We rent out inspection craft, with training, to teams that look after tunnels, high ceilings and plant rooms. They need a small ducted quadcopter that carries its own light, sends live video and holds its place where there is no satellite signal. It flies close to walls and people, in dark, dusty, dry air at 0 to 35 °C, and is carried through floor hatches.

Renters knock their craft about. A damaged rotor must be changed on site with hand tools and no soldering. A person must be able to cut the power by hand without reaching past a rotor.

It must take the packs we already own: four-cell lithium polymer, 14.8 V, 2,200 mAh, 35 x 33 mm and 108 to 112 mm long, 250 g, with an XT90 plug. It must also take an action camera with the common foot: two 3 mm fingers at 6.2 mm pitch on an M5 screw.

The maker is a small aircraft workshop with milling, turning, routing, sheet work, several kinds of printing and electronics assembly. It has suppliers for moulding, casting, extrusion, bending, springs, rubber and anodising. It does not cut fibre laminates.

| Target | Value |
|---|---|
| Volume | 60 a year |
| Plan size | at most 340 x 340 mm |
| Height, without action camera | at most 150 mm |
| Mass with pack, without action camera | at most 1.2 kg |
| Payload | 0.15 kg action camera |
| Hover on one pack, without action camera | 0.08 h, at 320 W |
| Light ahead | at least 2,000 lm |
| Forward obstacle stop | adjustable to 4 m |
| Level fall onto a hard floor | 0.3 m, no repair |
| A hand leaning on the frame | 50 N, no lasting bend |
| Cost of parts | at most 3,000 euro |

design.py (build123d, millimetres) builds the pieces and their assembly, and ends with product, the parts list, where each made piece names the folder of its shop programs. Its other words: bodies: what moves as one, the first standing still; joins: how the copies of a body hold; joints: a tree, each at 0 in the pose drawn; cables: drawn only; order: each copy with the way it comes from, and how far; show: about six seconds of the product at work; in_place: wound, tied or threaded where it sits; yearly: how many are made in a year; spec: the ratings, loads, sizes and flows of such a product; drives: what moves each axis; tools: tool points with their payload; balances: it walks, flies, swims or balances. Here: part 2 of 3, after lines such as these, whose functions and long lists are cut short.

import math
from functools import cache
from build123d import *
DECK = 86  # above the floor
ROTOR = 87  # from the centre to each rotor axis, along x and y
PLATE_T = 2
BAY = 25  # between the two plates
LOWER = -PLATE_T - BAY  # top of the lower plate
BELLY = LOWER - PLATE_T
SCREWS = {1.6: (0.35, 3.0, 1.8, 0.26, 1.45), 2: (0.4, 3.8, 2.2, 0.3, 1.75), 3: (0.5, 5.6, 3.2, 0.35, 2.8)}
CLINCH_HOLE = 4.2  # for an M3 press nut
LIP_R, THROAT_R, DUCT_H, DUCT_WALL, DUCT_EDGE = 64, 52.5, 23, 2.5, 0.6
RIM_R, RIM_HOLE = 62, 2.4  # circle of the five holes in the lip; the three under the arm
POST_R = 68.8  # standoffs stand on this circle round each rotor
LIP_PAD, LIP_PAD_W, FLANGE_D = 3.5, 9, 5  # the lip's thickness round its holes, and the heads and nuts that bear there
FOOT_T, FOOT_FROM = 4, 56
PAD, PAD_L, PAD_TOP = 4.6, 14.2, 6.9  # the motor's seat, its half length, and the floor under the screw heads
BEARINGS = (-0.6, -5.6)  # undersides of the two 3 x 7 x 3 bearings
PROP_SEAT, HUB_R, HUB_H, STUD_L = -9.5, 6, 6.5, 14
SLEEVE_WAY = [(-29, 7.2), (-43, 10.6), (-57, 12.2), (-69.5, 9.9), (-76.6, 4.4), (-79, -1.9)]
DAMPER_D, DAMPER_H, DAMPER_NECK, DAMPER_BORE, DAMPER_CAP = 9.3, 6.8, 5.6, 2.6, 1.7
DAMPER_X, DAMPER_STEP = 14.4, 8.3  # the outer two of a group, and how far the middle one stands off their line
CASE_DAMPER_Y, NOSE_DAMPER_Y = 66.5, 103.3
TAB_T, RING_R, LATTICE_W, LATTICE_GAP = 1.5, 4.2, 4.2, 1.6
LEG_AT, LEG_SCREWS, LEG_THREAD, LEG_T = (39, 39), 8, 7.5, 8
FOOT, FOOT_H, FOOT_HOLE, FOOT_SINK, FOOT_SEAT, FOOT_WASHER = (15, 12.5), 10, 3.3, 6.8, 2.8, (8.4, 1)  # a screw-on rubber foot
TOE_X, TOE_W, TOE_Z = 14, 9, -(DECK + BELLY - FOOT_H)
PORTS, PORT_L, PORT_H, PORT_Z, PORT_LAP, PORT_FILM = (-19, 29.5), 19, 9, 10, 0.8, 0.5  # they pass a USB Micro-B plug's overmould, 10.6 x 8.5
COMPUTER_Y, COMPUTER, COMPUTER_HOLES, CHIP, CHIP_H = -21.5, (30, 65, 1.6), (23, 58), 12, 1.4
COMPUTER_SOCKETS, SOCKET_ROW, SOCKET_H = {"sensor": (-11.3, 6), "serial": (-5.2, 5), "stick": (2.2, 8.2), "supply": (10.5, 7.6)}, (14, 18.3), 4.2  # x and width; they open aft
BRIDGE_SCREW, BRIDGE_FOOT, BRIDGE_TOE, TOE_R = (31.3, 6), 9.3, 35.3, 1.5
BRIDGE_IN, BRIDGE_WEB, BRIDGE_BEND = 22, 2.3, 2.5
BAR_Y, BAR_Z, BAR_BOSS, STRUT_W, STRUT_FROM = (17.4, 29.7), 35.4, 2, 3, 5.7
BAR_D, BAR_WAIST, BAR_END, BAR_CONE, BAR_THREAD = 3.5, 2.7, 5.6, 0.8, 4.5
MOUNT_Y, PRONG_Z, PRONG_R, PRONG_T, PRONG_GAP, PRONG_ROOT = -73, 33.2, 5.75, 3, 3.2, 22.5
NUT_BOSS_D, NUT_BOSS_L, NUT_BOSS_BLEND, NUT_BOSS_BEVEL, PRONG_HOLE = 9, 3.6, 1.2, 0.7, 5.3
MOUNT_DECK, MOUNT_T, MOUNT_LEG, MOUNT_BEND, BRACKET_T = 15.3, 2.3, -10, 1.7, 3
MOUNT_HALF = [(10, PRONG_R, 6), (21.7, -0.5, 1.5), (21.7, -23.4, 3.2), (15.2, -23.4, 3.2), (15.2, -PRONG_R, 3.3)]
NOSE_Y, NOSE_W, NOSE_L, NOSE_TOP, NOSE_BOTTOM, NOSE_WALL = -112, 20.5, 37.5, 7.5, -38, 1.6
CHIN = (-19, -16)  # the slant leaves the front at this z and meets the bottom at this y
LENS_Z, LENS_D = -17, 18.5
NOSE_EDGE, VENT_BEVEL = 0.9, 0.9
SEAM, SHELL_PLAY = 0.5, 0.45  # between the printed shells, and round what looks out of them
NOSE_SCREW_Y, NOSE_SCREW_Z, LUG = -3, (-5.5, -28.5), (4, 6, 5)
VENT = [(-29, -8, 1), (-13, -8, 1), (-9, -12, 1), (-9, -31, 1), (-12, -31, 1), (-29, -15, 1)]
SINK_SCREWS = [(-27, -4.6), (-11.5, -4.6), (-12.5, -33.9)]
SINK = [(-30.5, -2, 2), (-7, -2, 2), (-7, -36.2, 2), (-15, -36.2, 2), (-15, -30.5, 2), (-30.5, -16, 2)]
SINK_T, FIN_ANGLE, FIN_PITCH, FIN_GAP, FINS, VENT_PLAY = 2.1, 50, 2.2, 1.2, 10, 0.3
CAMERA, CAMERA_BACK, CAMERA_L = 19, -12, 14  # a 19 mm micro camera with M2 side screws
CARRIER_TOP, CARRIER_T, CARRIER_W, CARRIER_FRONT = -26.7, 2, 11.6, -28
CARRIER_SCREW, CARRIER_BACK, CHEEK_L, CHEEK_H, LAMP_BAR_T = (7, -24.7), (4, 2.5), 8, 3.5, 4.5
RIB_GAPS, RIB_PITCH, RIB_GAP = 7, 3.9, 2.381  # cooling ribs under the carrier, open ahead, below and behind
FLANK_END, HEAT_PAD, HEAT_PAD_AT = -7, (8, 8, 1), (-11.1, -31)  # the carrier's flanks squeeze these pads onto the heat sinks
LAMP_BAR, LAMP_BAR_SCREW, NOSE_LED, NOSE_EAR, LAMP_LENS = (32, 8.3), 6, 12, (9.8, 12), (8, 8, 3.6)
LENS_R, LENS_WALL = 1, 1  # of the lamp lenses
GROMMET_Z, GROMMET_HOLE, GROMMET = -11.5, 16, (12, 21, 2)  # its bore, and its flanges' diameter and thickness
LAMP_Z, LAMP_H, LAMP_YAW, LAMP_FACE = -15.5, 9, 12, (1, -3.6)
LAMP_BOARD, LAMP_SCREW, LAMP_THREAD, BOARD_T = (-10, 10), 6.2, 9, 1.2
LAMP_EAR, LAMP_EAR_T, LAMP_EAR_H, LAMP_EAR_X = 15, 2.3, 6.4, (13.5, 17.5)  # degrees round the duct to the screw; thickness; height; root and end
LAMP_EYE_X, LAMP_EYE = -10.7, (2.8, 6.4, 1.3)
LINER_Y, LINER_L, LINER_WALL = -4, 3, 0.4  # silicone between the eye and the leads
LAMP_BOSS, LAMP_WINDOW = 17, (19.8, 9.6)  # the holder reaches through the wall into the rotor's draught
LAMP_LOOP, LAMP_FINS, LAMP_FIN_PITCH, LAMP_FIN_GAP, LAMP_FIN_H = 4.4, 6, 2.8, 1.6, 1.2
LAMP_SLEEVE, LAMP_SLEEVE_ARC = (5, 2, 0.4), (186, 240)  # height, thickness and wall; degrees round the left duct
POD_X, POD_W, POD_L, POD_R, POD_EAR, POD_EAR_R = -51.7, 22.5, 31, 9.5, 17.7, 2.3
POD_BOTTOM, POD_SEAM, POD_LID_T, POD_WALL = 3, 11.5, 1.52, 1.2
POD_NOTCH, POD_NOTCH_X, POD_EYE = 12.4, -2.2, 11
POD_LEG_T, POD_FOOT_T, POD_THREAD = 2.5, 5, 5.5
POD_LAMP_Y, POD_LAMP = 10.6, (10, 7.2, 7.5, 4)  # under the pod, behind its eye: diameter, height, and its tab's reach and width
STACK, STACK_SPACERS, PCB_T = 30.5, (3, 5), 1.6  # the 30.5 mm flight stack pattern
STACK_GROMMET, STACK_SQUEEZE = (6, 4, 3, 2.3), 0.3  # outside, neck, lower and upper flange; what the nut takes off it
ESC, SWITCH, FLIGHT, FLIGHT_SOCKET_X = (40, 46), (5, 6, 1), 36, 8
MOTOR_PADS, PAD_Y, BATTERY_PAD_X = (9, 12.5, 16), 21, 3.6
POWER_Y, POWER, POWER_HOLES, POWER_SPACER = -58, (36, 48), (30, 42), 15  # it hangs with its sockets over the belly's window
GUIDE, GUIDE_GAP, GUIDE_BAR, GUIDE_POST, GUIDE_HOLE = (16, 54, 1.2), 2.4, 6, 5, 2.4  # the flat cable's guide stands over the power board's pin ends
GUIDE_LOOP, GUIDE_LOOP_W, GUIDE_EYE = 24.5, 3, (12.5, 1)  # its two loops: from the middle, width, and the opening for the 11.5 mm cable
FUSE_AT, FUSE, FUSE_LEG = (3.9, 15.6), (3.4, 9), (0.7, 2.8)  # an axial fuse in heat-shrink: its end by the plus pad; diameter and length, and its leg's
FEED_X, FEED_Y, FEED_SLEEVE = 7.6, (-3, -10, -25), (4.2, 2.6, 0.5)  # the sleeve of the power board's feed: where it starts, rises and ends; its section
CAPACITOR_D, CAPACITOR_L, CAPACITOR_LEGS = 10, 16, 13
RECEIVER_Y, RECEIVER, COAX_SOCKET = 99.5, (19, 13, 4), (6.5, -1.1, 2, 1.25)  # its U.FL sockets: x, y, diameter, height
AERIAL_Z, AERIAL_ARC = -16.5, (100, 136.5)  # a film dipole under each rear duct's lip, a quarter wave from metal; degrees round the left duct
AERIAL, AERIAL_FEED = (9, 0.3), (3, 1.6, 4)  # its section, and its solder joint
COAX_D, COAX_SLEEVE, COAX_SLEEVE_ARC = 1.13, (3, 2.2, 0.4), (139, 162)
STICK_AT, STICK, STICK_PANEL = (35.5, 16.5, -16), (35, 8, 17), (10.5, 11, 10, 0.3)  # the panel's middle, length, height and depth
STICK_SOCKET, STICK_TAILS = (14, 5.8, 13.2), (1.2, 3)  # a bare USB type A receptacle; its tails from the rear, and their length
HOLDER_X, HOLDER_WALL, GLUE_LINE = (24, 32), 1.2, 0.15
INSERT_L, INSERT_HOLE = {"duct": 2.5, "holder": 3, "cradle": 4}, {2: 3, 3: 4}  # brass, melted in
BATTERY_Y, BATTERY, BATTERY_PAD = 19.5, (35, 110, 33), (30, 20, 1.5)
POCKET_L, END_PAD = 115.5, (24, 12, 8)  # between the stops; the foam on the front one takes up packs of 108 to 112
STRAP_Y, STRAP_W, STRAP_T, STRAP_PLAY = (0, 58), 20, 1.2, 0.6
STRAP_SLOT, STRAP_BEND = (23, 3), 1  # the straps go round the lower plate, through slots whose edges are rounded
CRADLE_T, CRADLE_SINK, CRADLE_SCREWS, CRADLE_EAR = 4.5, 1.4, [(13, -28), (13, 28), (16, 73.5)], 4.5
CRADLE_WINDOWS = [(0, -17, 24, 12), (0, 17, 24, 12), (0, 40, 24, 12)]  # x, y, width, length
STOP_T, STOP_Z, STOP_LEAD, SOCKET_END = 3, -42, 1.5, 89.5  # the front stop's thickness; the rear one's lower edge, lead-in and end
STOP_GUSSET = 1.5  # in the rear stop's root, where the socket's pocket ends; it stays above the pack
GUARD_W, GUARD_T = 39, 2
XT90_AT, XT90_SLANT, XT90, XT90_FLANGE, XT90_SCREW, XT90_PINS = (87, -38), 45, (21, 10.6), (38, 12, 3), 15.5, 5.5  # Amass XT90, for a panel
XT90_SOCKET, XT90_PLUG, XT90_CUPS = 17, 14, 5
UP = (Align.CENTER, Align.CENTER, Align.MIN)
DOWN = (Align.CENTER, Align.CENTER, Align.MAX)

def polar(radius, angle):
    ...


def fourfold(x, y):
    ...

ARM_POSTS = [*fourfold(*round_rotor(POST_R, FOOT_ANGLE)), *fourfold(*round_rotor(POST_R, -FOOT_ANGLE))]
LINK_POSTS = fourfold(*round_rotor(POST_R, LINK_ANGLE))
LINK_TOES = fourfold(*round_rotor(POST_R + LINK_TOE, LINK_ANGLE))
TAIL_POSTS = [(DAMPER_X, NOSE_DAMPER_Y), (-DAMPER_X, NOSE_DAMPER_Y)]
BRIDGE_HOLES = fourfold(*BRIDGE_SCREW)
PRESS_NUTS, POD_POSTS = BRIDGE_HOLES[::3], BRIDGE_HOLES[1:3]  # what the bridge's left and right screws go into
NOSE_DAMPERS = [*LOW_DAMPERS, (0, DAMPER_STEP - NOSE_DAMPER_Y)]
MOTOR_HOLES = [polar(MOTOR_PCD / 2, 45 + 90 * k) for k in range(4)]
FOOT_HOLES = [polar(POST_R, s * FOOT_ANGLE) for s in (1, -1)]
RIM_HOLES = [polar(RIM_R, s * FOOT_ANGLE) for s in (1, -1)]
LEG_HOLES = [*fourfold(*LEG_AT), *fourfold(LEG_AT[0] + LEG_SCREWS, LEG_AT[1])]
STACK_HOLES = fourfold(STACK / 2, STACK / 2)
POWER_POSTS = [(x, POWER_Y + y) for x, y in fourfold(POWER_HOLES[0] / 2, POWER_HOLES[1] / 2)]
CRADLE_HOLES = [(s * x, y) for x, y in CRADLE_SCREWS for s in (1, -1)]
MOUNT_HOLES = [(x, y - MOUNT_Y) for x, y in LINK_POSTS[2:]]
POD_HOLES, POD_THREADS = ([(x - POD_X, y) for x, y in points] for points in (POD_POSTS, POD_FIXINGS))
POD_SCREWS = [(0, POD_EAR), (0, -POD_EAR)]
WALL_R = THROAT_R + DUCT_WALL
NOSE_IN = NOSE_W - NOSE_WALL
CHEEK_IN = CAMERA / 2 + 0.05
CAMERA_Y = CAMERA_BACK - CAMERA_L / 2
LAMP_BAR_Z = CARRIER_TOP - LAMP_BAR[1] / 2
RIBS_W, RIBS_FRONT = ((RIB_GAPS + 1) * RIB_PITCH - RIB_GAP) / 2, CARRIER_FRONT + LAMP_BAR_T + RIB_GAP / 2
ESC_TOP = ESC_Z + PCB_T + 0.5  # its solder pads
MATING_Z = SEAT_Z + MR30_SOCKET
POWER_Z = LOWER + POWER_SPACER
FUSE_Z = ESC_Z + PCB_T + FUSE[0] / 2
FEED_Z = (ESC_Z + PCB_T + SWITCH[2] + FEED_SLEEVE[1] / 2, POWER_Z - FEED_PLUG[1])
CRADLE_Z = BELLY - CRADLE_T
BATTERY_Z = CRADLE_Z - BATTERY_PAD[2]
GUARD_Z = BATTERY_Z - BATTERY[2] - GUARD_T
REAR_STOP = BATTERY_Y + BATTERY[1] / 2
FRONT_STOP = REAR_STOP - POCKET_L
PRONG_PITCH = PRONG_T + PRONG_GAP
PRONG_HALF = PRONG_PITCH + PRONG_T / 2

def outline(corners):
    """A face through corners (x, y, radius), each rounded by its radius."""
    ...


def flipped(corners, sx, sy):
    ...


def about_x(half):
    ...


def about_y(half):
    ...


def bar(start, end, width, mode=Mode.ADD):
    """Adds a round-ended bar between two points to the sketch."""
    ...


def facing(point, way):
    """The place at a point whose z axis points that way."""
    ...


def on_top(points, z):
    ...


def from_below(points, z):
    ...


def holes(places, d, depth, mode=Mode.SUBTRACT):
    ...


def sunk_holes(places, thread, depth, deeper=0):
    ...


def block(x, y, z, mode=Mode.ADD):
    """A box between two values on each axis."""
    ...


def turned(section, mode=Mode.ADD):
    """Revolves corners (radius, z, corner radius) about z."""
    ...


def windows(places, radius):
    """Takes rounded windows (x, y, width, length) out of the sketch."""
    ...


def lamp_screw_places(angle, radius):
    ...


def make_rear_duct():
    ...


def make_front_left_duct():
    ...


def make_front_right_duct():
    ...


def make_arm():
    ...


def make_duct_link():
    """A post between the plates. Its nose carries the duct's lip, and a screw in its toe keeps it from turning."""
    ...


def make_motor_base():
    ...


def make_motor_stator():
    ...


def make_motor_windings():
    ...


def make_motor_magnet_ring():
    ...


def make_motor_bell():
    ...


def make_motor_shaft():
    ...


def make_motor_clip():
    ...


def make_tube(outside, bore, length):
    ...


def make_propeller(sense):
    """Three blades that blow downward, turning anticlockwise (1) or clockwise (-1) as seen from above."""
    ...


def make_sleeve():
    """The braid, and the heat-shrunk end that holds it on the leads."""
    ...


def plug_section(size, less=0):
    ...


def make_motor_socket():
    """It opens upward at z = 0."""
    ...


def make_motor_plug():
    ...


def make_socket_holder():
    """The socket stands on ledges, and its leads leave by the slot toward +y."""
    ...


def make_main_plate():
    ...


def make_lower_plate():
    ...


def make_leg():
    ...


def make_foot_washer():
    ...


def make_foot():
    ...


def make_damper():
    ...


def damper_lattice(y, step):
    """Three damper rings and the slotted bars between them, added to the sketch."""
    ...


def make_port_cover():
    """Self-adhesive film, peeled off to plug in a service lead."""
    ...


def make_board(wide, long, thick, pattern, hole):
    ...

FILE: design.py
def make_computer():
    top, edge, port = COMPUTER[2], COMPUTER[0] / 2, PORTS[0] - COMPUTER_Y
    with BuildPart() as computer:
        add(make_board(*COMPUTER, COMPUTER_HOLES, 2.7))
        block((-CHIP / 2, CHIP / 2), (-CHIP / 2, CHIP / 2), (top, top + CHIP_H))  # processor
        block((-6, 6), (-18, -8), (top, top + 1.5))  # memory
        block((-6, 6), (-31, -19.5), (top, top + 1.4))  # card slot
        block((-8, 8), (27.5, 32), (top, top + 2))  # camera socket
        block((edge - 5, edge + 1), (port - 3.8, port + 3.8), (top, top + 2.7))  # USB Micro-B service socket
        for x, wide in COMPUTER_SOCKETS.values():  # I2C, serial, USB host and 5 V
            block((x - wide / 2, x + wide / 2), SOCKET_ROW, (top, top + SOCKET_H))
    return computer.part


def make_pad(wide, long, thick):
    with BuildPart() as pad:
        with BuildSketch():
            RectangleRounded(wide, long, 1)
        extrude(amount=thick)
    return pad.part


# Bridge and camera mount

def bridge_profile():
    """A side of the bridge as (y, z), from the foot up: two struts and the bosses for the bars."""
    front, rear = BAR_Y
    with BuildSketch() as profile:
        add(outline([(-BRIDGE_FOOT, 0, 0), (BRIDGE_FOOT, 0, 0), (BRIDGE_FOOT, STRUT_FROM, 3), (rear + STRUT_W / 2, BAR_Z, 0), (front - STRUT_W / 2, BAR_Z, 0), (-BRIDGE_FOOT, STRUT_FROM, 3)]))
        add(outline([(STRUT_W - BRIDGE_FOOT + 1.2, STRUT_FROM + 1.3, 1.3), (BRIDGE_FOOT - STRUT_W + 0.6, STRUT_FROM + 1.3, 1.7), (rear - STRUT_W - 0.2, BAR_Z - 2.4, 1.3), (front - 0.2, BAR_Z - 2.4, 1.7)]), mode=Mode.SUBTRACT)
        with Locations((front, BAR_Z), (rear, BAR_Z)):
            Circle(BAR_BOSS)
    return profile.sketch


def bar_screw_places(side):
    return [facing((side * (BRIDGE_IN + BRIDGE_WEB), y, BAR_Z), (side, 0, 0)) for y in BAR_Y]


def make_bridge_left():
    web = BRIDGE_IN + BRIDGE_WEB
    with BuildPart() as side:
        extrude(Plane.YZ.offset(BRIDGE_IN) * bridge_profile(), amount=BRIDGE_TOE - BRIDGE_IN, dir=(1, 0, 0))
        section = outline([(BRIDGE_IN, 0, BRIDGE_BEND + BRIDGE_WEB), (BRIDGE_TOE, 0, 0), (BRIDGE_TOE, BRIDGE_WEB, 0), (web, BRIDGE_WEB, BRIDGE_BEND), (web, 2 * BAR_Z, 0), (BRIDGE_IN, 2 * BAR_Z, 0)])
        extrude(Plane.XZ * section, amount=BAR_Z, both=True, mode=Mode.INTERSECT)
        fillet(side.edges().filter_by(Axis.Z).group_by(Axis.X)[-1], TOE_R)
        sunk_holes(on_top(BRIDGE_HOLES[::3], BRIDGE_WEB), 3, BRIDGE_WEB)
        sunk_holes(bar_screw_places(1), 1.6, BRIDGE_WEB)
    return side.part


def make_bridge_right():
    with BuildPart() as side:
        mirror(make_bridge_left(), about=Plane.YZ)
    return side.part


def make_bridge_bar():
    step = BRIDGE_IN - BAR_END
    half = [(0, BRIDGE_IN, 0), (BAR_D / 2, BRIDGE_IN, 0), (BAR_D / 2, step, 0), (BAR_WAIST / 2, step - BAR_CONE, 0)]
    with BuildPart() as rod:
        turned(about_x(half))
        holes([Pos(0, 0, BRIDGE_IN), *from_below([(0, 0)], -BRIDGE_IN)], 1.6, BAR_THREAD)
    return rod.part


def make_camera_mount():
    under, outer, bend = MOUNT_DECK - MOUNT_T, MOUNT_LEG - MOUNT_T, MOUNT_BEND + MOUNT_T
    with BuildPart() as mount:
        extrude(outline(about_y(MOUNT_HALF)), amount=MOUNT_DECK)
        section = outline([(10, MOUNT_DECK, 0), (outer, MOUNT_DECK, bend), (outer, BRACKET_T, MOUNT_BEND), (-30, BRACKET_T, 0), (-30, 0, 0), (MOUNT_LEG, 0, bend), (MOUNT_LEG, under, MOUNT_BEND), (10, under, 0)])
        extrude(Plane.YZ * section, amount=30, both=True, mode=Mode.INTERSECT)
        with BuildSketch(Plane.YZ):
            with Locations((0, MOUNT_DECK)):
                Rectangle(2 * PRONG_R, PRONG_Z - MOUNT_DECK, align=(Align.CENTER, Align.MIN))
            with Locations((0, PRONG_Z)):
                Circle(PRONG_R)
        extrude(amount=PRONG_HALF, both=True)
        boss = facing((PRONG_HALF + NUT_BOSS_L, 0, PRONG_Z), (1, 0, 0))
        rim, root = NUT_BOSS_D / 2, NUT_BOSS_D / 2 + NUT_BOSS_BLEND + 0.02
        section = outline([(0, 0, 0), (rim - NUT_BOSS_BEVEL, 0, 0), (rim, -NUT_BOSS_BEVEL, 0), (rim, -NUT_BOSS_L, NUT_BOSS_BLEND), (root, -NUT_BOSS_L, 0), (root, -NUT_BOSS_L - 1, 0), (0, -NUT_BOSS_L - 1, 0)])
        revolve(boss * (Plane.XZ * section), boss.z_axis)
        for s in (1, -1):
            block((s * PRONG_T / 2, s * (PRONG_T / 2 + PRONG_GAP)), (-10, 10), (PRONG_ROOT, 2 * PRONG_Z), Mode.SUBTRACT)
        holes([boss], 5, NUT_BOSS_L + PRONG_T)
        holes([facing((PRONG_T / 2, 0, PRONG_Z), (1, 0, 0))], PRONG_HOLE, 2 * PRONG_PITCH)
        sunk_holes(on_top(MOUNT_HOLES, BRACKET_T), 3, BRACKET_T)
    return mount.part


# Nose

def make_nose_bracket():
    y = -NOSE_DAMPER_Y - NOSE_Y
    with BuildPart() as bracket:
        with BuildSketch(Plane.XZ):
            add(outline(about_y([(NOSE_W, DAMPER_H + TAB_T, 1), (NOSE_W, NOSE_BOTTOM, 1), (RIBS_W, NOSE_BOTTOM, 1), (RIBS_W, CARRIER_TOP - CARRIER_T, 5)])))  # the arch lets air through the carrier's ribs
            with Locations((0, GROMMET_Z)):
                Circle(GROMMET_HOLE / 2, mode=Mode.SUBTRACT)
        extrude(amount=-TAB_T)
        with BuildSketch(Plane.XY.offset(DAMPER_H)):
            damper_lattice(y, DAMPER_STEP)
            for s in (1, -1):
                add(outline(flipped([(DAMPER_X - 5.2, TAB_T, 0), (DAMPER_X + 5, TAB_T, 0), (DAMPER_X + 3.3, TAB_T + 2, 3), (DAMPER_X + 3.3, y, 0), (DAMPER_X - 3, y, 0), (DAMPER_X - 3, TAB_T + 2, 3)], s, 1)))
        extrude(amount=TAB_T)
        with BuildSketch(Plane.XY.offset(LOWER + DAMPER_H)):
            for s in (1, -1):
                add(outline(flipped([(DAMPER_X - RING_R, TAB_T, 0), (DAMPER_X + RING_R, TAB_T, 0), (DAMPER_X + RING_R, y + RING_R, RING_R - 0.1), (DAMPER_X - RING_R, y + RING_R, RING_R - 0.1)], s, 1)))
        extrude(amount=TAB_T)
        holes(on_top([(x, v - NOSE_Y) for x, v in NOSE_DAMPERS], NOSE_TOP + 2), DAMPER_NECK, 2 * BAY)
        for s in (1, -1):
            for z in NOSE_SCREW_Z:  # lugs for the shells
                block((s * (NOSE_IN - LUG[0]), s * NOSE_IN), (-LUG[1], 0), (z - LUG[2] / 2, z + LUG[2] / 2))
                holes([facing((s * NOSE_IN, NOSE_SCREW_Y, z), (s, 0, 0))], 2, LUG[0])
            sunk_holes([facing((s * CARRIER_SCREW[0], TAB_T, CARRIER_SCREW[1]), (0, 1, 0))], 2, TAB_T)
    return bracket.part


def make_grommet():
    bore, flange, thick = GROMMET[0] / 2, GROMMET[1] / 2, GROMMET[2]
    with BuildPart() as grommet:
        turned([(bore, thick, 0.5), (flange, thick, 1), (flange, 0, 0), (GROMMET_HOLE / 2, 0, 0), (GROMMET_HOLE / 2, -TAB_T, 0), (flange, -TAB_T, 0), (flange, -TAB_T - thick, 1), (bore, -TAB_T - thick, 0.5)])
    return grommet.part


def nose_screw_places(side, points):
    return [facing((side * NOSE_W, y, z), (side, 0, 0)) for y, z in points]


def make_nose_shell_left():
    with BuildPart() as shell:
        extrude(Plane.YZ * outline([(0, NOSE_TOP, 0), (-NOSE_L, NOSE_TOP, 0), (-NOSE_L, CHIN[0], 0), (CHIN[1], NOSE_BOTTOM, 0), (0, NOSE_BOTTOM, 0)]), amount=NOSE_W)
        offset(amount=-NOSE_WALL, openings=[shell.faces().sort_by(Axis.X)[0], shell.faces().sort_by(Axis.Y)[-1]], kind=Kind.INTERSECTION)
        fillet([e for e in shell.edges() if (e.center().X > NOSE_W - 0.1 and e.center().Y < -0.1) or (e.center().Y < 0.1 - NOSE_L and e.center().Z > NOSE_TOP - 0.1)], NOSE_EDGE)
        split(bisect_by=Plane.YZ.offset(SEAM / 2))
        holes([facing((0, -NOSE_L - 1, LENS_Z), (0, -1, 0))], LENS_D + 2 * SHELL_PLAY, 14)
        block((0, LAMP_BAR[0] / 2 + SHELL_PLAY), (-NOSE_L, 0), (NOSE_BOTTOM, CARRIER_TOP + 3.5), Mode.SUBTRACT)
        extrude(Plane.YZ.offset(NOSE_W) * outline(VENT), amount=-NOSE_WALL, mode=Mode.SUBTRACT)
        chamfer(shell.faces().sort_by(Axis.X)[-1].inner_wires()[0].edges(), VENT_BEVEL)
        sunk_holes(nose_screw_places(1, [*SINK_SCREWS, *[(NOSE_SCREW_Y, z) for z in NOSE_SCREW_Z]]), 2, NOSE_WALL)
    return shell.part


def make_nose_shell_right():
    with BuildPart() as shell:
        mirror(make_nose_shell_left(), about=Plane.YZ)
    return shell.part


def fin_gaps():
    """The centre lines (y, z) of the gaps between a heat sink's fins."""
    first, along, across = Vector(VENT[0][:2]), Vector(polar(30, FIN_ANGLE)), Vector(polar(FIN_PITCH, FIN_ANGLE - 90))
    return [(first + across * (k + 1.6) - along, first + across * (k + 1.6) + along) for k in range(FINS + 2)]


def make_heat_sink_left():
    with BuildPart() as sink:
        extrude(Plane.YZ.offset(NOSE_IN) * outline(SINK), amount=-SINK_T)
        with BuildSketch(Plane.YZ.offset(NOSE_IN)):
            add(outline(VENT))
            offset(amount=-VENT_PLAY)
            for start, end in fin_gaps():
                bar(start, end, FIN_GAP, Mode.SUBTRACT)
        extrude(amount=NOSE_WALL)
        holes([facing((NOSE_IN, y, z), (1, 0, 0)) for y, z in SINK_SCREWS], 2, SINK_T)
    return sink.part


def make_heat_sink_right():
    with BuildPart() as sink:
        mirror(make_heat_sink_left(), about=Plane.YZ)
    return sink.part


def rib_gaps():
    """The centre lines of the gaps between the carrier's ribs, from behind it to the lamp bar."""
    places = [(k - (RIB_GAPS - 1) / 2) * RIB_PITCH for k in range(RIB_GAPS)]
    return [((x, RIB_PITCH), (x, RIBS_FRONT)) for x in places]


def make_camera_carrier():
    under, half = CARRIER_TOP - CARRIER_T, LAMP_BAR[0] / 2
    with BuildPart() as carrier:
        with BuildSketch(Plane.XY.offset(NOSE_BOTTOM)):
            add(outline(about_y([(RIBS_W, 0, 0), (RIBS_W, FLANK_END, 1.3), (half, FLANK_END, 0), (half, CARRIER_FRONT, 0)])))
        extrude(amount=CARRIER_TOP - NOSE_BOTTOM)
        block((-half, half), (CARRIER_FRONT, RIBS_FRONT), (NOSE_BOTTOM, CARRIER_TOP - LAMP_BAR[1]), Mode.SUBTRACT)
        with BuildSketch(Plane.XY.offset(under)):
            for start, end in rib_gaps():
                bar(start, end, RIB_GAP)
        extrude(amount=NOSE_BOTTOM - under, mode=Mode.SUBTRACT)
        block((-CARRIER_W, CARRIER_W), (-CARRIER_BACK[0], 0), (under, CARRIER_SCREW[1] + CARRIER_BACK[1]))
        for s in (1, -1):
            block((s * CHEEK_IN, s * CARRIER_W), (CAMERA_Y - CHEEK_L / 2, CAMERA_Y + CHEEK_L / 2), (under, LENS_Z + CHEEK_H))
            sunk_holes([facing((s * CARRIER_W, CAMERA_Y, LENS_Z), (s, 0, 0))], 2, 3)
            holes([facing((s * CARRIER_SCREW[0], 0, CARRIER_SCREW[1]), (0, 1, 0))], 2, CARRIER_BACK[0])
            holes([facing((s * LAMP_BAR_SCREW, CARRIER_FRONT, LAMP_BAR_Z), (0, -1, 0))], 1.6, LAMP_BAR_T - 0.5)
    return carrier.part


def make_camera():
    """The lens looks along +z, from the back of the body."""
    front = NOSE_L + CAMERA_BACK + 0.5
    with BuildPart() as camera:
        with BuildSketch():
            RectangleRounded(CAMERA, CAMERA, 1.5)
        extrude(amount=CAMERA_L)
        turned([(0, CAMERA_L, 0), (7, CAMERA_L, 0), (7, front - 5.5, 0), (LENS_D / 2, front - 5.5, 0.4), (LENS_D / 2, front, 0.6), (7.4, front, 0), (7, front - 0.6, 0), (5, front - 0.6, 0), (3, front - 2.2, 0), (0, front - 2.2, 0)])
        holes([facing((s * CAMERA / 2, 0, CAMERA_L / 2), (s, 0, 0)) for s in (1, -1)], 2, 4)
    return camera.part


def make_camera_lens():
    seat = NOSE_L + CAMERA_BACK - 1.7
    with BuildPart() as lens:
        turned([(0, seat, 0), (2.8, seat, 0), (2.8, seat + 0.5, 0), (1.5, seat + 1.2, 3), (0, seat + 1.2, 0)])
    return lens.part


def make_nose_board():
    half, low = LAMP_BAR[0] / 2, LAMP_BAR[1] / 2
    with BuildPart() as board:
        with BuildSketch():
            add(outline(about_y([(NOSE_EAR[0], low, 1), (NOSE_EAR[0], low + NOSE_EAR[1], 1), (half, low + NOSE_EAR[1], 1), (half, -low, 1)])))
            with Locations((LAMP_BAR_SCREW, 0), (-LAMP_BAR_SCREW, 0)):
                Circle(SCREWS[1.6][2] / 2, mode=Mode.SUBTRACT)
        extrude(amount=BOARD_T)
    return board.part


def make_lamp_lens():
    wide, long, high = LAMP_LENS
    with BuildPart() as lens:
        Box(wide, long, high, align=UP)
        fillet(lens.edges().filter_by(lambda e: e.center().Z > 0.1), LENS_R)
        with BuildSketch():
            RectangleRounded(wide - 2 * LENS_WALL, long - 2 * LENS_WALL, 1.3)
        extrude(amount=high - LENS_WALL, mode=Mode.SUBTRACT)
    return lens.part


# Duct lamps and side pod

def lamp_face():
    """The face that the lamp board lies on: x outward along it, z toward the light."""
    return Plane((*LAMP_FACE, 0), x_dir=(*polar(1, LAMP_YAW), 0), z_dir=(*polar(1, LAMP_YAW - 90), 0))


def lamp_fin_gaps():
    return [LAMP_FACE[0] + (k - (LAMP_FINS - 1) / 2) * LAMP_FIN_PITCH for k in range(LAMP_FINS)]


def lamp_eye():
    """The opening in the holder's loop, for the leads."""
    with BuildSketch(Plane.XZ.offset(-LAMP_FACE[1])) as eye:
        with Locations((LAMP_EYE_X, 0)):
            RectangleRounded(*LAMP_EYE)
    return eye.sketch


def lamp_ear_places():
    return [Pos(0, WALL_R, -LAMP_Z) * place for place in lamp_screw_places(-90, WALL_R + LAMP_EAR_T)]


def make_lamp_holder():
    (inner, outer), (root, end) = LAMP_BOARD, LAMP_EAR_X
    with BuildPart() as holder:
        with BuildSketch() as plan:
            with Locations((0, WALL_R)):
                Circle(WALL_R + LAMP_EAR_T)
            Rectangle(2 * end + 2, 20, mode=Mode.INTERSECT)
            with Locations(Pos(*LAMP_FACE) * Rot(0, 0, LAMP_YAW)):
                add(outline([(inner - LAMP_LOOP, 0, 0), (outer, 0, 0), (outer, 9, 0), (inner + 0.5, 9, 0), (inner + 0.5, 1.5, 1.3), (inner - LAMP_LOOP, 1.5, 0)]))
            with Locations((0, WALL_R)):
                Circle(WALL_R, mode=Mode.SUBTRACT)
            Rectangle(LAMP_BOSS, 2 * DUCT_WALL, align=(Align.CENTER, Align.MIN))
            with Locations((0, WALL_R)):
                Circle(THROAT_R, mode=Mode.SUBTRACT)
            fillet([v for v in plan.vertices() if abs(abs(v.X) - LAMP_BOSS / 2) < 0.01 and 0 < v.Y < DUCT_WALL], 1.25)
        extrude(amount=LAMP_H / 2, both=True)
        with BuildSketch(Plane.XZ):
            add(outline(about_y(about_x([(root, LAMP_H / 2, 0), (root, LAMP_EAR_H / 2, 1.25), (end, LAMP_EAR_H / 2, 2.5)]))))
        extrude(amount=10, both=True, mode=Mode.INTERSECT)
        extrude(lamp_eye(), amount=LAMP_H, mode=Mode.SUBTRACT)
        for x in lamp_fin_gaps():
            for s in (1, -1):
                block((x - LAMP_FIN_GAP / 2, x + LAMP_FIN_GAP / 2), (-10, 10), (s * LAMP_H / 2, s * (LAMP_H / 2 - LAMP_FIN_H)), Mode.SUBTRACT)
        holes([lamp_face().location * Pos(s * LAMP_SCREW, 0) for s in (1, -1)], 1.6, LAMP_THREAD)
        sunk_holes(lamp_ear_places(), 2, LAMP_EAR_T + 0.5)
    return holder.part


def make_lamp_liner():
    """A ring cut from silicone sleeve, as it lies flattened in the holder's eye."""
    with BuildPart() as liner:
        with BuildSketch(Plane.XZ):
            RectangleRounded(*LAMP_EYE)
            offset(amount=-LINER_WALL, mode=Mode.SUBTRACT)
        extrude(amount=LINER_L)
    return liner.part


def make_duct_sleeve(size, arc):
    """Heat-shrink tube round a lamp's or an aerial's lead, as it lies along the duct."""
    (high, thick, wall), (start, end) = size, arc
    with BuildPart() as sleeve:
        with BuildSketch(on_duct(start, thick / 2)):
            RectangleRounded(high, thick, 0.8)
            offset(amount=-wall, mode=Mode.SUBTRACT)
        revolve(axis=Axis.Z, revolution_arc=end - start)
    return sleeve.part


def make_lamp_board():
    with BuildPart() as board:
        with BuildSketch():
            add(outline([(x, y * LAMP_H / 2, 0.6) for x, y in zip((*LAMP_BOARD, *LAMP_BOARD[::-1]), (-1, -1, 1, 1))]))
            with Locations((LAMP_SCREW, 0), (-LAMP_SCREW, 0)):
                Circle(SCREWS[1.6][2] / 2, mode=Mode.SUBTRACT)
        extrude(amount=BOARD_T)
    return board.part


def pod_outline():
    with BuildSketch() as plan:
        RectangleRounded(POD_W, POD_L, POD_R)
        bar((0, -POD_EAR), (0, POD_EAR), 2 * POD_EAR_R)
        fillet([v for v in plan.vertices() if abs(abs(v.X) - POD_EAR_R) < 0.01 and abs(v.Y) < POD_EAR - 0.1], 2)
    return plan.sketch


def make_pod_body():
    wall, toe = POD_W / 2, POD_THREADS[1][0] + 2.8
    with BuildPart() as pod:
        extrude(Pos(0, 0, POD_BOTTOM) * pod_outline(), amount=POD_SEAM - POD_BOTTOM, dir=(0, 0, 1))
        with BuildSketch(Plane.XY.offset(POD_BOTTOM + POD_WALL)):
            RectangleRounded(POD_W - 2 * POD_WALL, POD_L - 2 * POD_WALL, POD_R - POD_WALL)
        extrude(amount=POD_SEAM, mode=Mode.SUBTRACT)
        leg = POD_L / 2 - POD_R
        block((wall - POD_LEG_T, wall), (-leg, leg), (-PLATE_T, POD_BOTTOM))
        extrude(Pos(0, 0, -PLATE_T) * outline(about_x([(wall - POD_LEG_T, leg, 0), (wall + 2, leg, 3), (wall + 5.5, BRIDGE_FOOT, 3), (toe, BRIDGE_FOOT, 3)])), amount=-POD_FOOT_T)
        extrude(Pos(0, 0, -PLATE_T) * outline(about_x([(wall, leg - 1.8, 1.7), (wall + 5.6, leg - 1.8, 1.7)])), amount=-POD_FOOT_T, mode=Mode.SUBTRACT)
        holes([Pos(0, 0, POD_SEAM)], POD_EYE, POD_SEAM)  # the sensor looks down
        holes(on_top(POD_SCREWS, POD_SEAM), 1.6, POD_THREAD)
        holes(on_top(POD_HOLES, -PLATE_T), 3, POD_FOOT_T)
        holes(on_top(POD_THREADS, -PLATE_T), 2, POD_FOOT_T)
    return pod.part


def make_pod_lid():
    with BuildPart() as lid:
        with BuildSketch(Plane.XY.offset(POD_SEAM)):
            add(pod_outline())
            bar((POD_NOTCH_X, 0), (POD_W, 0), POD_NOTCH, Mode.SUBTRACT)
        extrude(amount=POD_LID_T)
        sunk_holes(on_top(POD_SCREWS, POD_SEAM + POD_LID_T), 1.6, POD_LID_T)
    return lid.part


def make_flow_sensor():
    floor, top = POD_BOTTOM + POD_WALL, POD_SEAM + POD_LID_T
    with BuildPart() as sensor:
        with BuildSketch(Plane.XY.offset(POD_SEAM)):
            bar((POD_NOTCH_X, 0), (POD_W, 0), POD_NOTCH - 0.6)
            Rectangle(POD_W - 0.2, POD_L, mode=Mode.INTERSECT)
        extrude(amount=POD_LID_T)
        with BuildSketch(Plane.XY.offset(floor)):
            RectangleRounded(POD_W - 2 * POD_WALL - 0.3, POD_L - 2 * POD_WALL - 0.3, POD_R - POD_WALL)
        extrude(amount=POD_SEAM - floor)
        holes([Pos(0, 0, floor)], POD_EYE - 1, 2.5, Mode.ADD)  # lens
        holes([Pos(0, 0, top + 2.5)], 10.6, 2.5, Mode.ADD)
    return sensor.part


def make_flow_sensor_cap():
    with BuildPart() as cap:
        turned([(0, 0, 0), (5.4, 0, 0), (5.4, 1.4, 0.5), (3.5, 1.6, 0.4), (3.2, 4.4, 1.2), (0, 4.4, 0)])
    return cap.part


def make_pod_lamp():
    """A round board with a tab for its lead, and the lens over its LED. It hangs from z = 0 and shines down."""
    d, high, reach, wide = POD_LAMP
    with BuildPart() as lamp:
        with BuildSketch(Plane.XY.offset(-BOARD_T)):
            Circle(d / 2)
            Rectangle(reach, wide, align=(Align.MIN, Align.CENTER))
        extrude(amount=BOARD_T)
        turned([(0, -BOARD_T, 0), (d / 2 - 1.5, -BOARD_T, 0), (d / 2, -high, 0), (0, -high, 0)])
    return lamp.part

# Between and under the plates

def make_speed_controller():
    with BuildPart() as esc:
        add(make_board(*ESC, PCB_T, (STACK, STACK), 3.2))
        with Locations((-11.5, 0, PCB_T), (11.5, 0, PCB_T), (-11.5, 0, -SWITCH[2]), (11.5, 0, -SWITCH[2])):  # 24 switches
            with GridLocations(6.5, 7, 2, 3):
                Box(*SWITCH, align=UP)
        with Locations((0, 0, PCB_T)):  # a processor for each motor
            with GridLocations(5.4, 9, 2, 2):
                Box(4, 4, 0.9, align=UP)
        block((-5, 5), (-22.5, -18), (PCB_T, PCB_T + 3))  # signal socket
        with Locations(*on_top([p for x in MOTOR_PADS for p in fourfold(x, PAD_Y)], PCB_T)):
            Box(2.4, 3.4, 0.5, align=UP)
        with Locations(*on_top([(s * BATTERY_PAD_X, PAD_Y - 1.5) for s in (1, -1)], PCB_T)):
            Box(5.4, 6.4, 0.5, align=UP)
    return esc.part


def make_flight_controller():
    with BuildPart() as flight:
        add(make_board(FLIGHT, FLIGHT, PCB_T, (STACK, STACK), STACK_GROMMET[1]))
        with Locations((0, 0, PCB_T)):
            Box(10, 10, 1.4, align=UP)  # processor
        block((7, 10), (-2, 1), (PCB_T, PCB_T + 1))  # gyro
        block((12, 18), (-9.5, -0.5), (PCB_T, PCB_T + 3.2))  # USB socket
        with Locations(*on_top([(FLIGHT_SOCKET_X, -STACK / 2), (-FLIGHT_SOCKET_X, -STACK / 2), (0, STACK / 2)], PCB_T), Pos(-STACK / 2, 0, PCB_T) * Rot(0, 0, 90)):
            Box(6, 4.5, 3, align=UP)  # signal sockets, open outward
        block((-5, 5), (-17.5, -13), (-3, 0))  # socket for the speed controller
    return flight.part


def make_stack_grommet():
    """It stands on z = 0, with the flight controller in its neck."""
    (outside, neck, low, high), bore = STACK_GROMMET, 1.55
    top = low + PCB_T
    with BuildPart() as grommet:
        turned([(bore, 0, 0), (outside / 2, 0, 0.6), (outside / 2, low, 0), (neck / 2, low, 0), (neck / 2, top, 0), (outside / 2, top, 0), (outside / 2, top + high, 0.6), (bore, top + high, 0)])
    return grommet.part


def make_capacitor():
    """Lies on the lower plate, along +y from the ends of its legs."""
    with BuildPart() as capacitor:
        holes([facing((0, CAPACITOR_LEGS, LOWER + CAPACITOR_D / 2 - ESC_TOP), (0, -1, 0))], CAPACITOR_D, CAPACITOR_L, Mode.ADD)
        fillet(capacitor.edges().filter_by(GeomType.CIRCLE), 0.6)
        for s in (1, -1):
            block((s * 2.1, s * 2.9), (0, CAPACITOR_LEGS + 0.5), (0, 0.6))
    return capacitor.part


def make_fuse():
    """Lies along -y, from the leg that is soldered to the speed controller's plus pad."""
    with BuildPart() as fuse:
        holes([facing((0, 0, 0), (0, 1, 0))], *FUSE, Mode.ADD)
        fillet(fuse.edges().filter_by(GeomType.CIRCLE), 0.8)
        holes([facing((0, 0, 0), (0, -1, 0))], *FUSE_LEG, Mode.ADD)
        block((-FUSE_LEG[0], FUSE_LEG[0]), (FUSE_LEG[1] / 3, FUSE_LEG[1]), (ESC_TOP - FUSE_Z, 0))  # solder
    return fuse.part


def feed_way():
    """Along the speed controller's top, then in two arcs up to the power board's socket."""
    start, rise, end = (Vector(FEED_X, y, z) for y, z in zip(FEED_Y, (FEED_Z[0], *FEED_Z)))
    first = Edge.make_tangent_arc(rise, (0, -1, 0), (rise + end) / 2)
    return Wire([Edge.make_line(start, rise), first, Edge.make_tangent_arc(first @ 1, first % 1, end)])


def make_feed_sleeve():
    way, (wide, thick, wall) = feed_way(), FEED_SLEEVE
    with BuildPart() as sleeve:
        with BuildSketch(Plane(way @ 0, x_dir=(1, 0, 0), z_dir=way % 0)):
            SlotOverall(wide, thick)
            SlotOverall(wide - 2 * wall, thick - 2 * wall, mode=Mode.SUBTRACT)
        sweep(path=way)
    return sleeve.part


def make_cable_guide():
    """Stands on the power board's four screws. It covers the pin ends, and the camera's flat cable is threaded through its loops."""
    (wide, long, thick), (x, y), top = GUIDE, (pitch / 2 for pitch in POWER_HOLES), GUIDE_GAP + GUIDE[2]
    with BuildPart() as guide:
        with BuildSketch(Plane.YZ):
            add(outline(about_y([(long / 2, top, thick / 2), (long / 2, GUIDE_GAP, thick / 3)])))
        extrude(amount=wide / 2, both=True)
        with BuildSketch(Plane.XY.offset(GUIDE_GAP)):
            for s in (1, -1):
                bar((-x, s * y), (x, s * y), GUIDE_BAR)
        extrude(amount=thick)
        holes(on_top(fourfold(x, y), GUIDE_GAP), GUIDE_POST, GUIDE_GAP, Mode.ADD)
        with BuildSketch(Plane.YZ):
            with Locations(*[(s * GUIDE_LOOP, top + GUIDE_EYE[1] + thick / 2) for s in (1, -1)]):
                SlotOverall(GUIDE_LOOP_W, thick)
        extrude(amount=wide / 2, both=True)
        with Locations(*on_top(fourfold((wide + GUIDE_EYE[0]) / 4, GUIDE_LOOP), top)):
            Box((wide - GUIDE_EYE[0]) / 2, GUIDE_LOOP_W, GUIDE_EYE[1] + thick / 2, align=UP)
        holes(on_top(fourfold(x, y), top), GUIDE_HOLE, top)
    return guide.part


def make_receiver():
    x, y, d, high = COAX_SOCKET
    with BuildPart() as receiver:
        add(make_pad(*RECEIVER))
        holes(on_top([(x, y), (-x, y)], RECEIVER[2] + high), d, high, Mode.ADD)
    return receiver.part


def on_duct(angle, gap=0):
    """The section plane at an angle round a duct, a gap off its wall: x is up, y outward, z along the wall."""
    return Plane(polar(WALL_R + gap, angle), x_dir=(0, 0, 1), z_dir=(*polar(1, angle + 90), 0))


def make_aerial():
    """Self-adhesive film, as it lies on the duct's wall, fed at the end toward the body."""
    (high, thick), (start, end) = AERIAL, AERIAL_ARC
    with BuildPart() as aerial:
        with BuildSketch(on_duct(start, thick / 2)):
            Rectangle(high, thick)
        revolve(axis=Axis.Z, revolution_arc=end - start)
        with BuildSketch(on_duct(end, thick / 2 + AERIAL_FEED[1] / 2)):
            RectangleRounded(*AERIAL_FEED[:2], 0.5)
        extrude(amount=-AERIAL_FEED[2])
    return aerial.part


def make_stick():
    """A USB type A plug, 12 x 4.5, points to -x."""
    long, thick, high = STICK
    with BuildPart() as stick:
        with BuildSketch(Plane.YZ):
            RectangleRounded(thick, high, 1.6)
        extrude(amount=long)
        fillet(stick.edges().group_by(Axis.X)[-1], 1.2)
        with BuildSketch(Plane.YZ.offset(long - 12)):  # the band behind the cap
            RectangleRounded(thick + 0.4, high + 0.4, 1.8)
        extrude(amount=3.5)
        for s in (1, -1):
            with BuildSketch(Plane.XZ.offset(s * thick / 2)):
                with Locations((STICK_PANEL[0], 0)):
                    RectangleRounded(*STICK_PANEL[1:3], 1.5)
            extrude(amount=STICK_PANEL[3], both=True, mode=Mode.SUBTRACT)
        block((-12, 0), (-2.25, 2.25), (-6, 6))
    return stick.part


def make_stick_socket():
    long, thick, high = STICK_SOCKET
    with BuildPart() as socket:
        block((-long, 0), (-thick / 2, thick / 2), (-high / 2, high / 2))
        block((-12.2, 0), (-2.24, 2.24), (-5.99, 5.99), Mode.SUBTRACT)
        with Locations(*[(STICK_TAILS[0] - long, -thick / 2, z) for z in (-3.5, -1, 1, 3.5)]):
            Box(0.3, STICK_TAILS[1], 0.6, align=(Align.CENTER, Align.MAX, Align.CENTER))
    return socket.part


def make_stick_holder():
    """A trough for the socket, from below its mouth: the rear wall takes the stick's push, and the tails pass the slot."""
    (long, thick, high), z = STICK_SOCKET, STICK_AT[2] - LOWER
    half, rear, floor = thick / 2 + GLUE_LINE, -long - GLUE_LINE, z - high / 2
    with BuildPart() as holder:
        block((rear - HOLDER_WALL, -0.5), (-half - HOLDER_WALL, half + HOLDER_WALL), (0, z + high / 2))
        block((rear, 0), (-half, half), (floor, BAY), Mode.SUBTRACT)
        chamfer([e for e in holder.edges().group_by(Axis.Z)[-1] if abs(e.center().Y) < half + 0.1 and rear - 0.1 < e.center().X < -1], 0.3)
        block((rear, rear + 2 * STICK_TAILS[0]), (-2 * half, 0), (floor, BAY), Mode.SUBTRACT)
        holes(from_below([(x - STICK_AT[0], 0) for x in HOLDER_X], 0), INSERT_HOLE[2], floor)
    return holder.part


# Battery

def socket_face():
    """The flange of the battery's socket: z is the way its plug is pulled, aft and down."""
    return Plane((0, *XT90_AT), x_dir=(1, 0, 0), z_dir=(0, *polar(1, -XT90_SLANT))).location


def socket_screw_places(z):
    return [socket_face() * Pos(s * XT90_SCREW, 0, z) for s in (1, -1)]


def make_battery_cradle():
    """Lies between the lower plate and the pack: a stop at each end of the pack, and the socket's seat."""
    half, nose, low, (ear_x, ear_y) = BATTERY[0] / 2, FRONT_STOP - STOP_T, BATTERY_Z - END_PAD[1], CRADLE_SCREWS[-1]
    seat = ear_x + CRADLE_EAR
    with BuildPart() as cradle:
        with BuildSketch(Plane.XY.offset(CRADLE_Z)):
            add(outline(about_y([(half, nose, 3), (half, ear_y - CRADLE_EAR, 0), (seat, ear_y - CRADLE_EAR, 2.5), (seat, SOCKET_END, 0)])))
            windows(CRADLE_WINDOWS, 3)
        extrude(amount=CRADLE_T)
        with BuildSketch(Plane.YZ):
            add(outline([(nose, CRADLE_Z, 0), (FRONT_STOP + 1, CRADLE_Z, 0), (FRONT_STOP, CRADLE_Z - 1, 0), (FRONT_STOP, low, 0.5), (nose, low, 1)]))
        extrude(amount=END_PAD[0] / 2, both=True)
        with BuildSketch(Plane.YZ):
            add(outline([(REAR_STOP - STOP_GUSSET, CRADLE_Z, 0), (REAR_STOP, CRADLE_Z - STOP_GUSSET, 0), (REAR_STOP, STOP_Z + STOP_LEAD, 2), (REAR_STOP + STOP_LEAD, STOP_Z, 0), (SOCKET_END, STOP_Z, 0), (SOCKET_END, CRADLE_Z, 0)]))
        extrude(amount=seat, both=True)
        with Locations(socket_face() * Pos(0, 0, -XT90_FLANGE[2])):
            Box(4 * seat, BAY, BAY, align=UP, mode=Mode.SUBTRACT)
            Box(XT90[0] + 0.6, XT90[1] + 0.6, XT90_SOCKET, align=DOWN, mode=Mode.SUBTRACT)
        holes(socket_screw_places(-XT90_FLANGE[2]), INSERT_HOLE[3], INSERT_L["cradle"] + 1.6)
        holes(on_top(STACK_HOLES, BELLY), SCREWS[3][1] + 0.6, 0.7)  # over the heads of the plate's screws
        holes(on_top(POWER_POSTS, BELLY), SCREWS[2][1] + 2, 0.7)
        holes(on_top(CRADLE_HOLES, CRADLE_Z + CRADLE_SINK), SCREWS[3][1] + 0.4, BAY)  # the heads stay clear of the pack
        sunk_holes(from_below(CRADLE_HOLES, CRADLE_Z + CRADLE_SINK), 3, CRADLE_T)
    return cradle.part


def make_battery():
    with BuildPart() as battery:
        Box(*BATTERY, align=DOWN)
        fillet(battery.edges(), 2.5)
    return battery.part


def make_battery_pad():
    return make_pad(*BATTERY_PAD)


def make_end_pad():
    """Soft self-adhesive foam, at its free thickness: it presses the pack against the rear stop."""
    return make_pad(*END_PAD)


def make_battery_guard():
    """It lies under the pack, and the straps in its notches keep it there."""
    with BuildPart() as guard:
        with BuildSketch():
            RectangleRounded(GUARD_W, BATTERY[1] + 2, 4)
            windows([(s * GUARD_W / 2, y - BATTERY_Y, GUARD_W - BATTERY[0] + STRAP_PLAY, STRAP_W + 2 * STRAP_PLAY) for s in (1, -1) for y in STRAP_Y], 0.5)
        extrude(amount=GUARD_T)
    return guard.part


def make_strap():
    half = BATTERY[0] / 2
    with BuildPart() as strap:
        with BuildSketch(Plane.XZ):
            add(outline(about_y([(half + STRAP_T, LOWER + STRAP_T, STRAP_BEND + STRAP_T), (half + STRAP_T, GUARD_Z - STRAP_T, 0.3 + STRAP_T)])))
            add(outline(about_y([(half, LOWER, STRAP_BEND), (half, GUARD_Z, 0.3)])), mode=Mode.SUBTRACT)
        extrude(amount=STRAP_W / 2, both=True)
    return strap.part


def make_battery_socket():
    """It opens upward at z = 0."""
    wide, high, thick = XT90_FLANGE
    with BuildPart() as socket:
        with BuildSketch():
            RectangleRounded(wide, high, 3)
        extrude(amount=-thick)
        extrude(plug_section(XT90), amount=-XT90_SOCKET)
        extrude(plug_section(XT90, 1), amount=-10.5, mode=Mode.SUBTRACT)
        holes(on_top([(s * XT90_PINS, 0) for s in (1, -1)], -XT90_SOCKET), 5.4, XT90_CUPS, Mode.ADD)
        holes(on_top([(s * XT90_SCREW, 0) for s in (1, -1)], 0), SCREWS[3][2], thick)
    return socket.part


def make_battery_plug():
    with BuildPart() as plug:
        extrude(plug_section(XT90), amount=XT90_PLUG)
        extrude(plug_section(XT90, 0.99), amount=-10.3)
    return plug.part


# Fasteners

def make_sunk_screw(thread, length):
    pitch, head, _, rim, socket = SCREWS[thread]
    tip = rim - length
    with BuildPart() as screw:
        turned([(0, rim, 0), (head / 2, rim, 0), (head / 2, 0, 0), (thread / 2, (thread - head) / 2, 0), (thread / 2, tip + pitch / 2, 0), ((thread - pitch) / 2, tip, 0), (0, tip, 0)])
        with BuildSketch(Plane.XY.offset(rim)):
            Circle(socket / 2)
            with PolarLocations(0.55 * socket, 6):
                Circle(0.19 * socket, mode=Mode.SUBTRACT)
        extrude(amount=-0.3 * thread, mode=Mode.SUBTRACT)
    return screw.part


def make_cap_screw(thread, length):
    pitch, head, *_ = SCREWS[thread]
    with BuildPart() as screw:
        turned([(0, thread, 0), (head / 2, thread, 0.2), (head / 2, 0, 0), (thread / 2, 0, 0), (thread / 2, pitch / 2 - length, 0), ((thread - pitch) / 2, -length, 0), (0, -length, 0)])
        with BuildSketch(Plane.XY.offset(thread)):
            RegularPolygon(0.75, 6, major_radius=False)
        extrude(amount=-thread / 2, mode=Mode.SUBTRACT)
    return screw.part


def make_pan_screw(thread, length, head, high):
    pitch = SCREWS[thread][0]
    with BuildPart() as screw:
        turned([(0, high, 0), (head / 2, high, 0.55 * high), (head / 2, 0, 0), (thread / 2, 0, 0), (thread / 2, pitch / 2 - length, 0), ((thread - pitch) / 2, -length, 0), (0, -length, 0)])
        with Locations((0, 0, high)):
            Box(thread, thread / 4, high, mode=Mode.SUBTRACT)
            Box(thread / 4, thread, high, mode=Mode.SUBTRACT)
    return screw.part


def make_nut(thread, across, high, collar=0):
    with BuildPart() as nut:
        with BuildSketch():
            RegularPolygon(across / 2, 6, major_radius=False)
        extrude(amount=high)
        turned([(0, 0, 0), (across / 2, 0, 0), (across * 0.58, across * 0.05, 0), (across * 0.58, high - across * 0.05, 0), (across / 2, high, 0), (0, high, 0)], Mode.INTERSECT)
        if collar:
            turned([(0, high, 0), (across / 2 - 0.25, high, 0), (across / 2 - 0.25, high + collar, 0.7), (0, high + collar, 0)])
        Cylinder(thread / 2, high + collar, align=UP, mode=Mode.SUBTRACT)
    return nut.part


def make_flange_nut():
    with BuildPart() as nut:
        with BuildSketch():
            RegularPolygon(2, 6, major_radius=False)
        extrude(amount=2.2)
        Cylinder(FLANGE_D / 2, 0.5, align=UP)
        Cylinder(1, 2.2, align=UP, mode=Mode.SUBTRACT)
    return nut.part


def make_standoff(thread, across, length):
    with BuildPart() as standoff:
        with BuildSketch():
            RegularPolygon(across / 2, 6, major_radius=False)
            Circle(thread / 2, mode=Mode.SUBTRACT)
        extrude(amount=length)
    return standoff.part


def make_insert(thread, length):
    with BuildPart() as insert:
        turned([(thread / 2, 0, 0), (INSERT_HOLE[thread] / 2, 0, 0), (INSERT_HOLE[thread] / 2, -length, 0), (thread / 2, -length, 0)])
    return insert.part


def make_press_nut():
    with BuildPart() as nut:
        turned([(1.5, -0.9, 0), (CLINCH_HOLE / 2, -0.9, 0), (CLINCH_HOLE / 2, 0, 0), (3.15, 0, 0), (3.15, 1.5, 0), (1.5, 1.5, 0)])
    return nut.part


# Places

def deck(x=0, y=0, z=0):
    return Pos(x, y, DECK + z)


def each(origin, places, piece):
    return [origin * place * piece for place in places]


HUBS = [deck(x, y) for x, y in fourfold(ROTOR, ROTOR)]
UNITS = [hub * Rot(0, 0, 45 + 90 * k) for k, hub in enumerate(HUBS)]
LEGS = [deck(x, y, BELLY) * Rot(0, 0, 0 if x > 0 else 180) for x, y in fourfold(*LEG_AT)]
LINKS = [deck(x, y, -PLATE_T) * Rot(0, 0, math.degrees(math.atan2(y - hy, x - hx))) for (x, y), (hx, hy) in zip(LINK_POSTS, fourfold(ROTOR, ROTOR))]
LAMPS = [deck(s * ROTOR, -ROTOR - WALL_R, LAMP_Z) * Rot(0, 90 - 90 * s, 0) for s in (1, -1)]
AERIALS = [deck(s * ROTOR, ROTOR, AERIAL_Z) * Rot(0, 90 - 90 * s, 0) for s in (1, -1)]
NOSE, POD, MOUNT = deck(0, NOSE_Y), deck(POD_X), deck(0, MOUNT_Y)
LAMP_BAR_AT = Plane((0, CARRIER_FRONT, LAMP_BAR_Z), x_dir=(1, 0, 0), z_dir=(0, -1, 0)).location
CAMERA_AT = Plane((0, CAMERA_BACK, LENS_Z), x_dir=(1, 0, 0), z_dir=(0, -1, 0)).location
HEAT_PADS = [Plane((s * LAMP_BAR[0] / 2, *HEAT_PAD_AT), x_dir=(0, 0, s), z_dir=(s, 0, 0)).location for s in (1, -1)]
SEATS = [unit * Pos(SLEEVE_WAY[-1][0], 0) * Rot(0, 0, 90) for unit in UNITS]
POWER_AT = deck(0, POWER_Y, POWER_Z + PCB_T) * Rot(0, 180, 0)
XT90_TURN = Rot(0, 0, 180)  # an XT90's minus pole is at its cut corners: they lie on the black lead's side
SENSES = (1, -1, 1, -1)

if __name__ == "__main__":
    arm, damper, leg, foot, link = make_arm(), make_damper(), make_leg(), make_foot(), make_duct_link()
    rear_duct, anticlockwise, clockwise = make_rear_duct(), make_propeller(1), make_propeller(-1)
    holder, lamp_board, cover, rod = make_lamp_holder(), make_lamp_board(), make_port_cover(), make_bridge_bar()
    m3 = {length: make_sunk_screw(3, length) for length in (6, 8, 10, 12, 25)}
    m2 = {length: make_sunk_screw(2, length) for length in (4, 5, 6, 8, 10, 12)}
    m1_6, pan, pan_m3, cap = make_sunk_screw(1.6, 5), make_pan_screw(1.6, 4, 3.2, 1.3), make_pan_screw(3, 8, 5.6, 2.4), make_cap_screw(2, 5)
    nut_m2, flange_nut, lock_nut = make_nut(2, 4, 1.6), make_flange_nut(), make_nut(5, 8, 4.7, 1.5)
    wafer, washer, press_nut, duct_insert = make_pan_screw(2, 6, FLANGE_D, 1), make_foot_washer(), make_press_nut(), make_insert(2, INSERT_L["duct"])
    socket_holder, motor_socket, motor_plug = make_socket_holder(), make_motor_socket(), make_motor_plug()
    races, here = [Pos(0, 0, z) for z in BEARINGS], deck()
    motor = {make: make() for make in (make_motor_base, make_motor_stator, make_motor_windings, make_motor_magnet_ring, make_motor_bell, make_motor_shaft, make_motor_clip)}
    outer_race, inner_race, sleeve, strap = make_tube(7, 4.5, 3), make_tube(4.3, 3, 3), make_sleeve(), make_strap()
    assembly = Compound(children=[
        here * make_main_plate(),  # Main plate-1
        deck(z=LOWER) * make_lower_plate(),  # Lower plate-1
        *each(here, on_top([*ARM_POSTS, *TAIL_POSTS], LOWER), make_standoff(3, 5.5, BAY)),  # Standoff
        *[place * link for place in LINKS],  # Duct link
        *each(here, [*from_below(PRESS_NUTS, -PLATE_T), *on_top(CRADLE_HOLES, LOWER)], press_nut),  # Press nut
        *[place * leg for place in LEGS],  # Leg
        *[place * Pos(TOE_X, 0, TOE_Z) * foot for place in LEGS],  # Foot
        *[place * Pos(TOE_X, 0, TOE_Z) * washer for place in LEGS],  # Foot washer
        *[place * Pos(TOE_X, 0, TOE_Z - FOOT_SEAT) * Rot(180, 0, 0) * pan_m3 for place in LEGS],  # Foot screw
        *each(here, on_top(LEG_HOLES, LOWER), m3[8]),  # Leg screw
        *each(here, from_below([*ARM_POSTS, *TAIL_POSTS, *LINK_POSTS], BELLY), m3[8]),  # Belly screw
        *each(here, from_below([*LINK_TOES, *POWER_POSTS], BELLY), m2[6]),  # Small belly screw
        *each(here, on_top(TAIL_POSTS, 0), m3[6]),  # Tail screw
        *each(here, on_top(LINK_POSTS[:2], 0), m3[8]),  # Link screw
        *[unit * arm for unit in UNITS],  # Arm
        *[unit * rear_duct for unit in UNITS[:2]],  # Rear duct
        UNITS[2] * make_front_right_duct(),  # Front right duct-1
        UNITS[3] * make_front_left_duct(),  # Front left duct-1
        *[copy for unit in UNITS for copy in each(unit, on_top(FOOT_HOLES, FOOT_T), m3[12])],  # Arm screw
        *[copy for unit in UNITS for copy in each(unit, on_top(RIM_HOLES, FOOT_T), m2[12])],  # Rim screw
        *[copy for unit in UNITS for copy in each(unit, from_below(RIM_HOLES, -LIP_PAD), flange_nut)],  # Rim nut
        *[copy for unit in UNITS for copy in each(unit, from_below([(RIM_R, 0)], -LIP_PAD), wafer)],  # Tip screw
        *[place * Pos(RIM_R - POST_R, 0, PLATE_T) * m2[8] for place in LINKS],  # Duct screw
        *[unit * motor[make_motor_base] for unit in UNITS],  # Motor base
        *[unit * motor[make_motor_stator] for unit in UNITS],  # Motor stator
        *[unit * motor[make_motor_windings] for unit in UNITS],  # Motor windings
        *[copy for unit in UNITS for copy in each(unit, races, outer_race)],  # Motor bearing outer ring
        *[copy for unit in UNITS for copy in each(unit, races, inner_race)],  # Motor bearing inner ring
        *[unit * motor[make_motor_magnet_ring] for unit in UNITS],  # Motor magnet ring
        *[unit * motor[make_motor_bell] for unit in UNITS],  # Motor bell
        *[unit * motor[make_motor_shaft] for unit in UNITS],  # Motor shaft
        *[unit * motor[make_motor_clip] for unit in UNITS],  # Motor clip
        *[copy for unit in UNITS for copy in each(unit, on_top(MOTOR_HOLES, PAD_TOP), m2[5])],  # Motor screw
        *[hub * anticlockwise for hub in HUBS[::2]],  # Anticlockwise propeller
        *[hub * clockwise for hub in HUBS[1::2]],  # Clockwise propeller
        *[hub * Pos(0, 0, PROP_SEAT - HUB_H) * Rot(180, 0, 0) * lock_nut for hub in HUBS],  # Propeller nut
        *[unit * sleeve for unit in UNITS],  # Sleeve
        *[place * Pos(0, 0, LOWER) * socket_holder for place in SEATS],  # Socket holder
        *[place * Pos(0, 0, MATING_Z) * motor_socket for place in SEATS],  # Motor socket
        *[place * Pos(0, 0, MATING_Z) * motor_plug for place in SEATS],  # Motor plug
        *[place * holder for place in LAMPS],  # Lamp holder
        *[place * Pos(LAMP_EYE_X, LINER_Y) * make_lamp_liner() for place in LAMPS],  # Lamp liner
        *[place * lamp_face().location * lamp_board for place in LAMPS],  # Lamp board
        *[copy for place in LAMPS for copy in each(place * lamp_face().location, on_top([(LAMP_SCREW, 0), (-LAMP_SCREW, 0)], BOARD_T), pan)],  # Lamp screw
        *[copy for hub in HUBS[:1:-1] for copy in each(hub, lamp_screw_places(-90, WALL_R + LAMP_EAR_T), m2[5])],  # Lamp holder screw
        *[copy for hub in HUBS[:1:-1] for copy in each(hub, lamp_screw_places(-90, WALL_R), duct_insert)],  # Duct insert
        *[place * Pos(0, WALL_R) * make_duct_sleeve(LAMP_SLEEVE, LAMP_SLEEVE_ARC) for place in LAMPS],  # Lamp sleeve
        *[place * make_aerial() for place in AERIALS],  # Aerial
        *[place * make_duct_sleeve(COAX_SLEEVE, COAX_SLEEVE_ARC) for place in AERIALS],  # Aerial sleeve
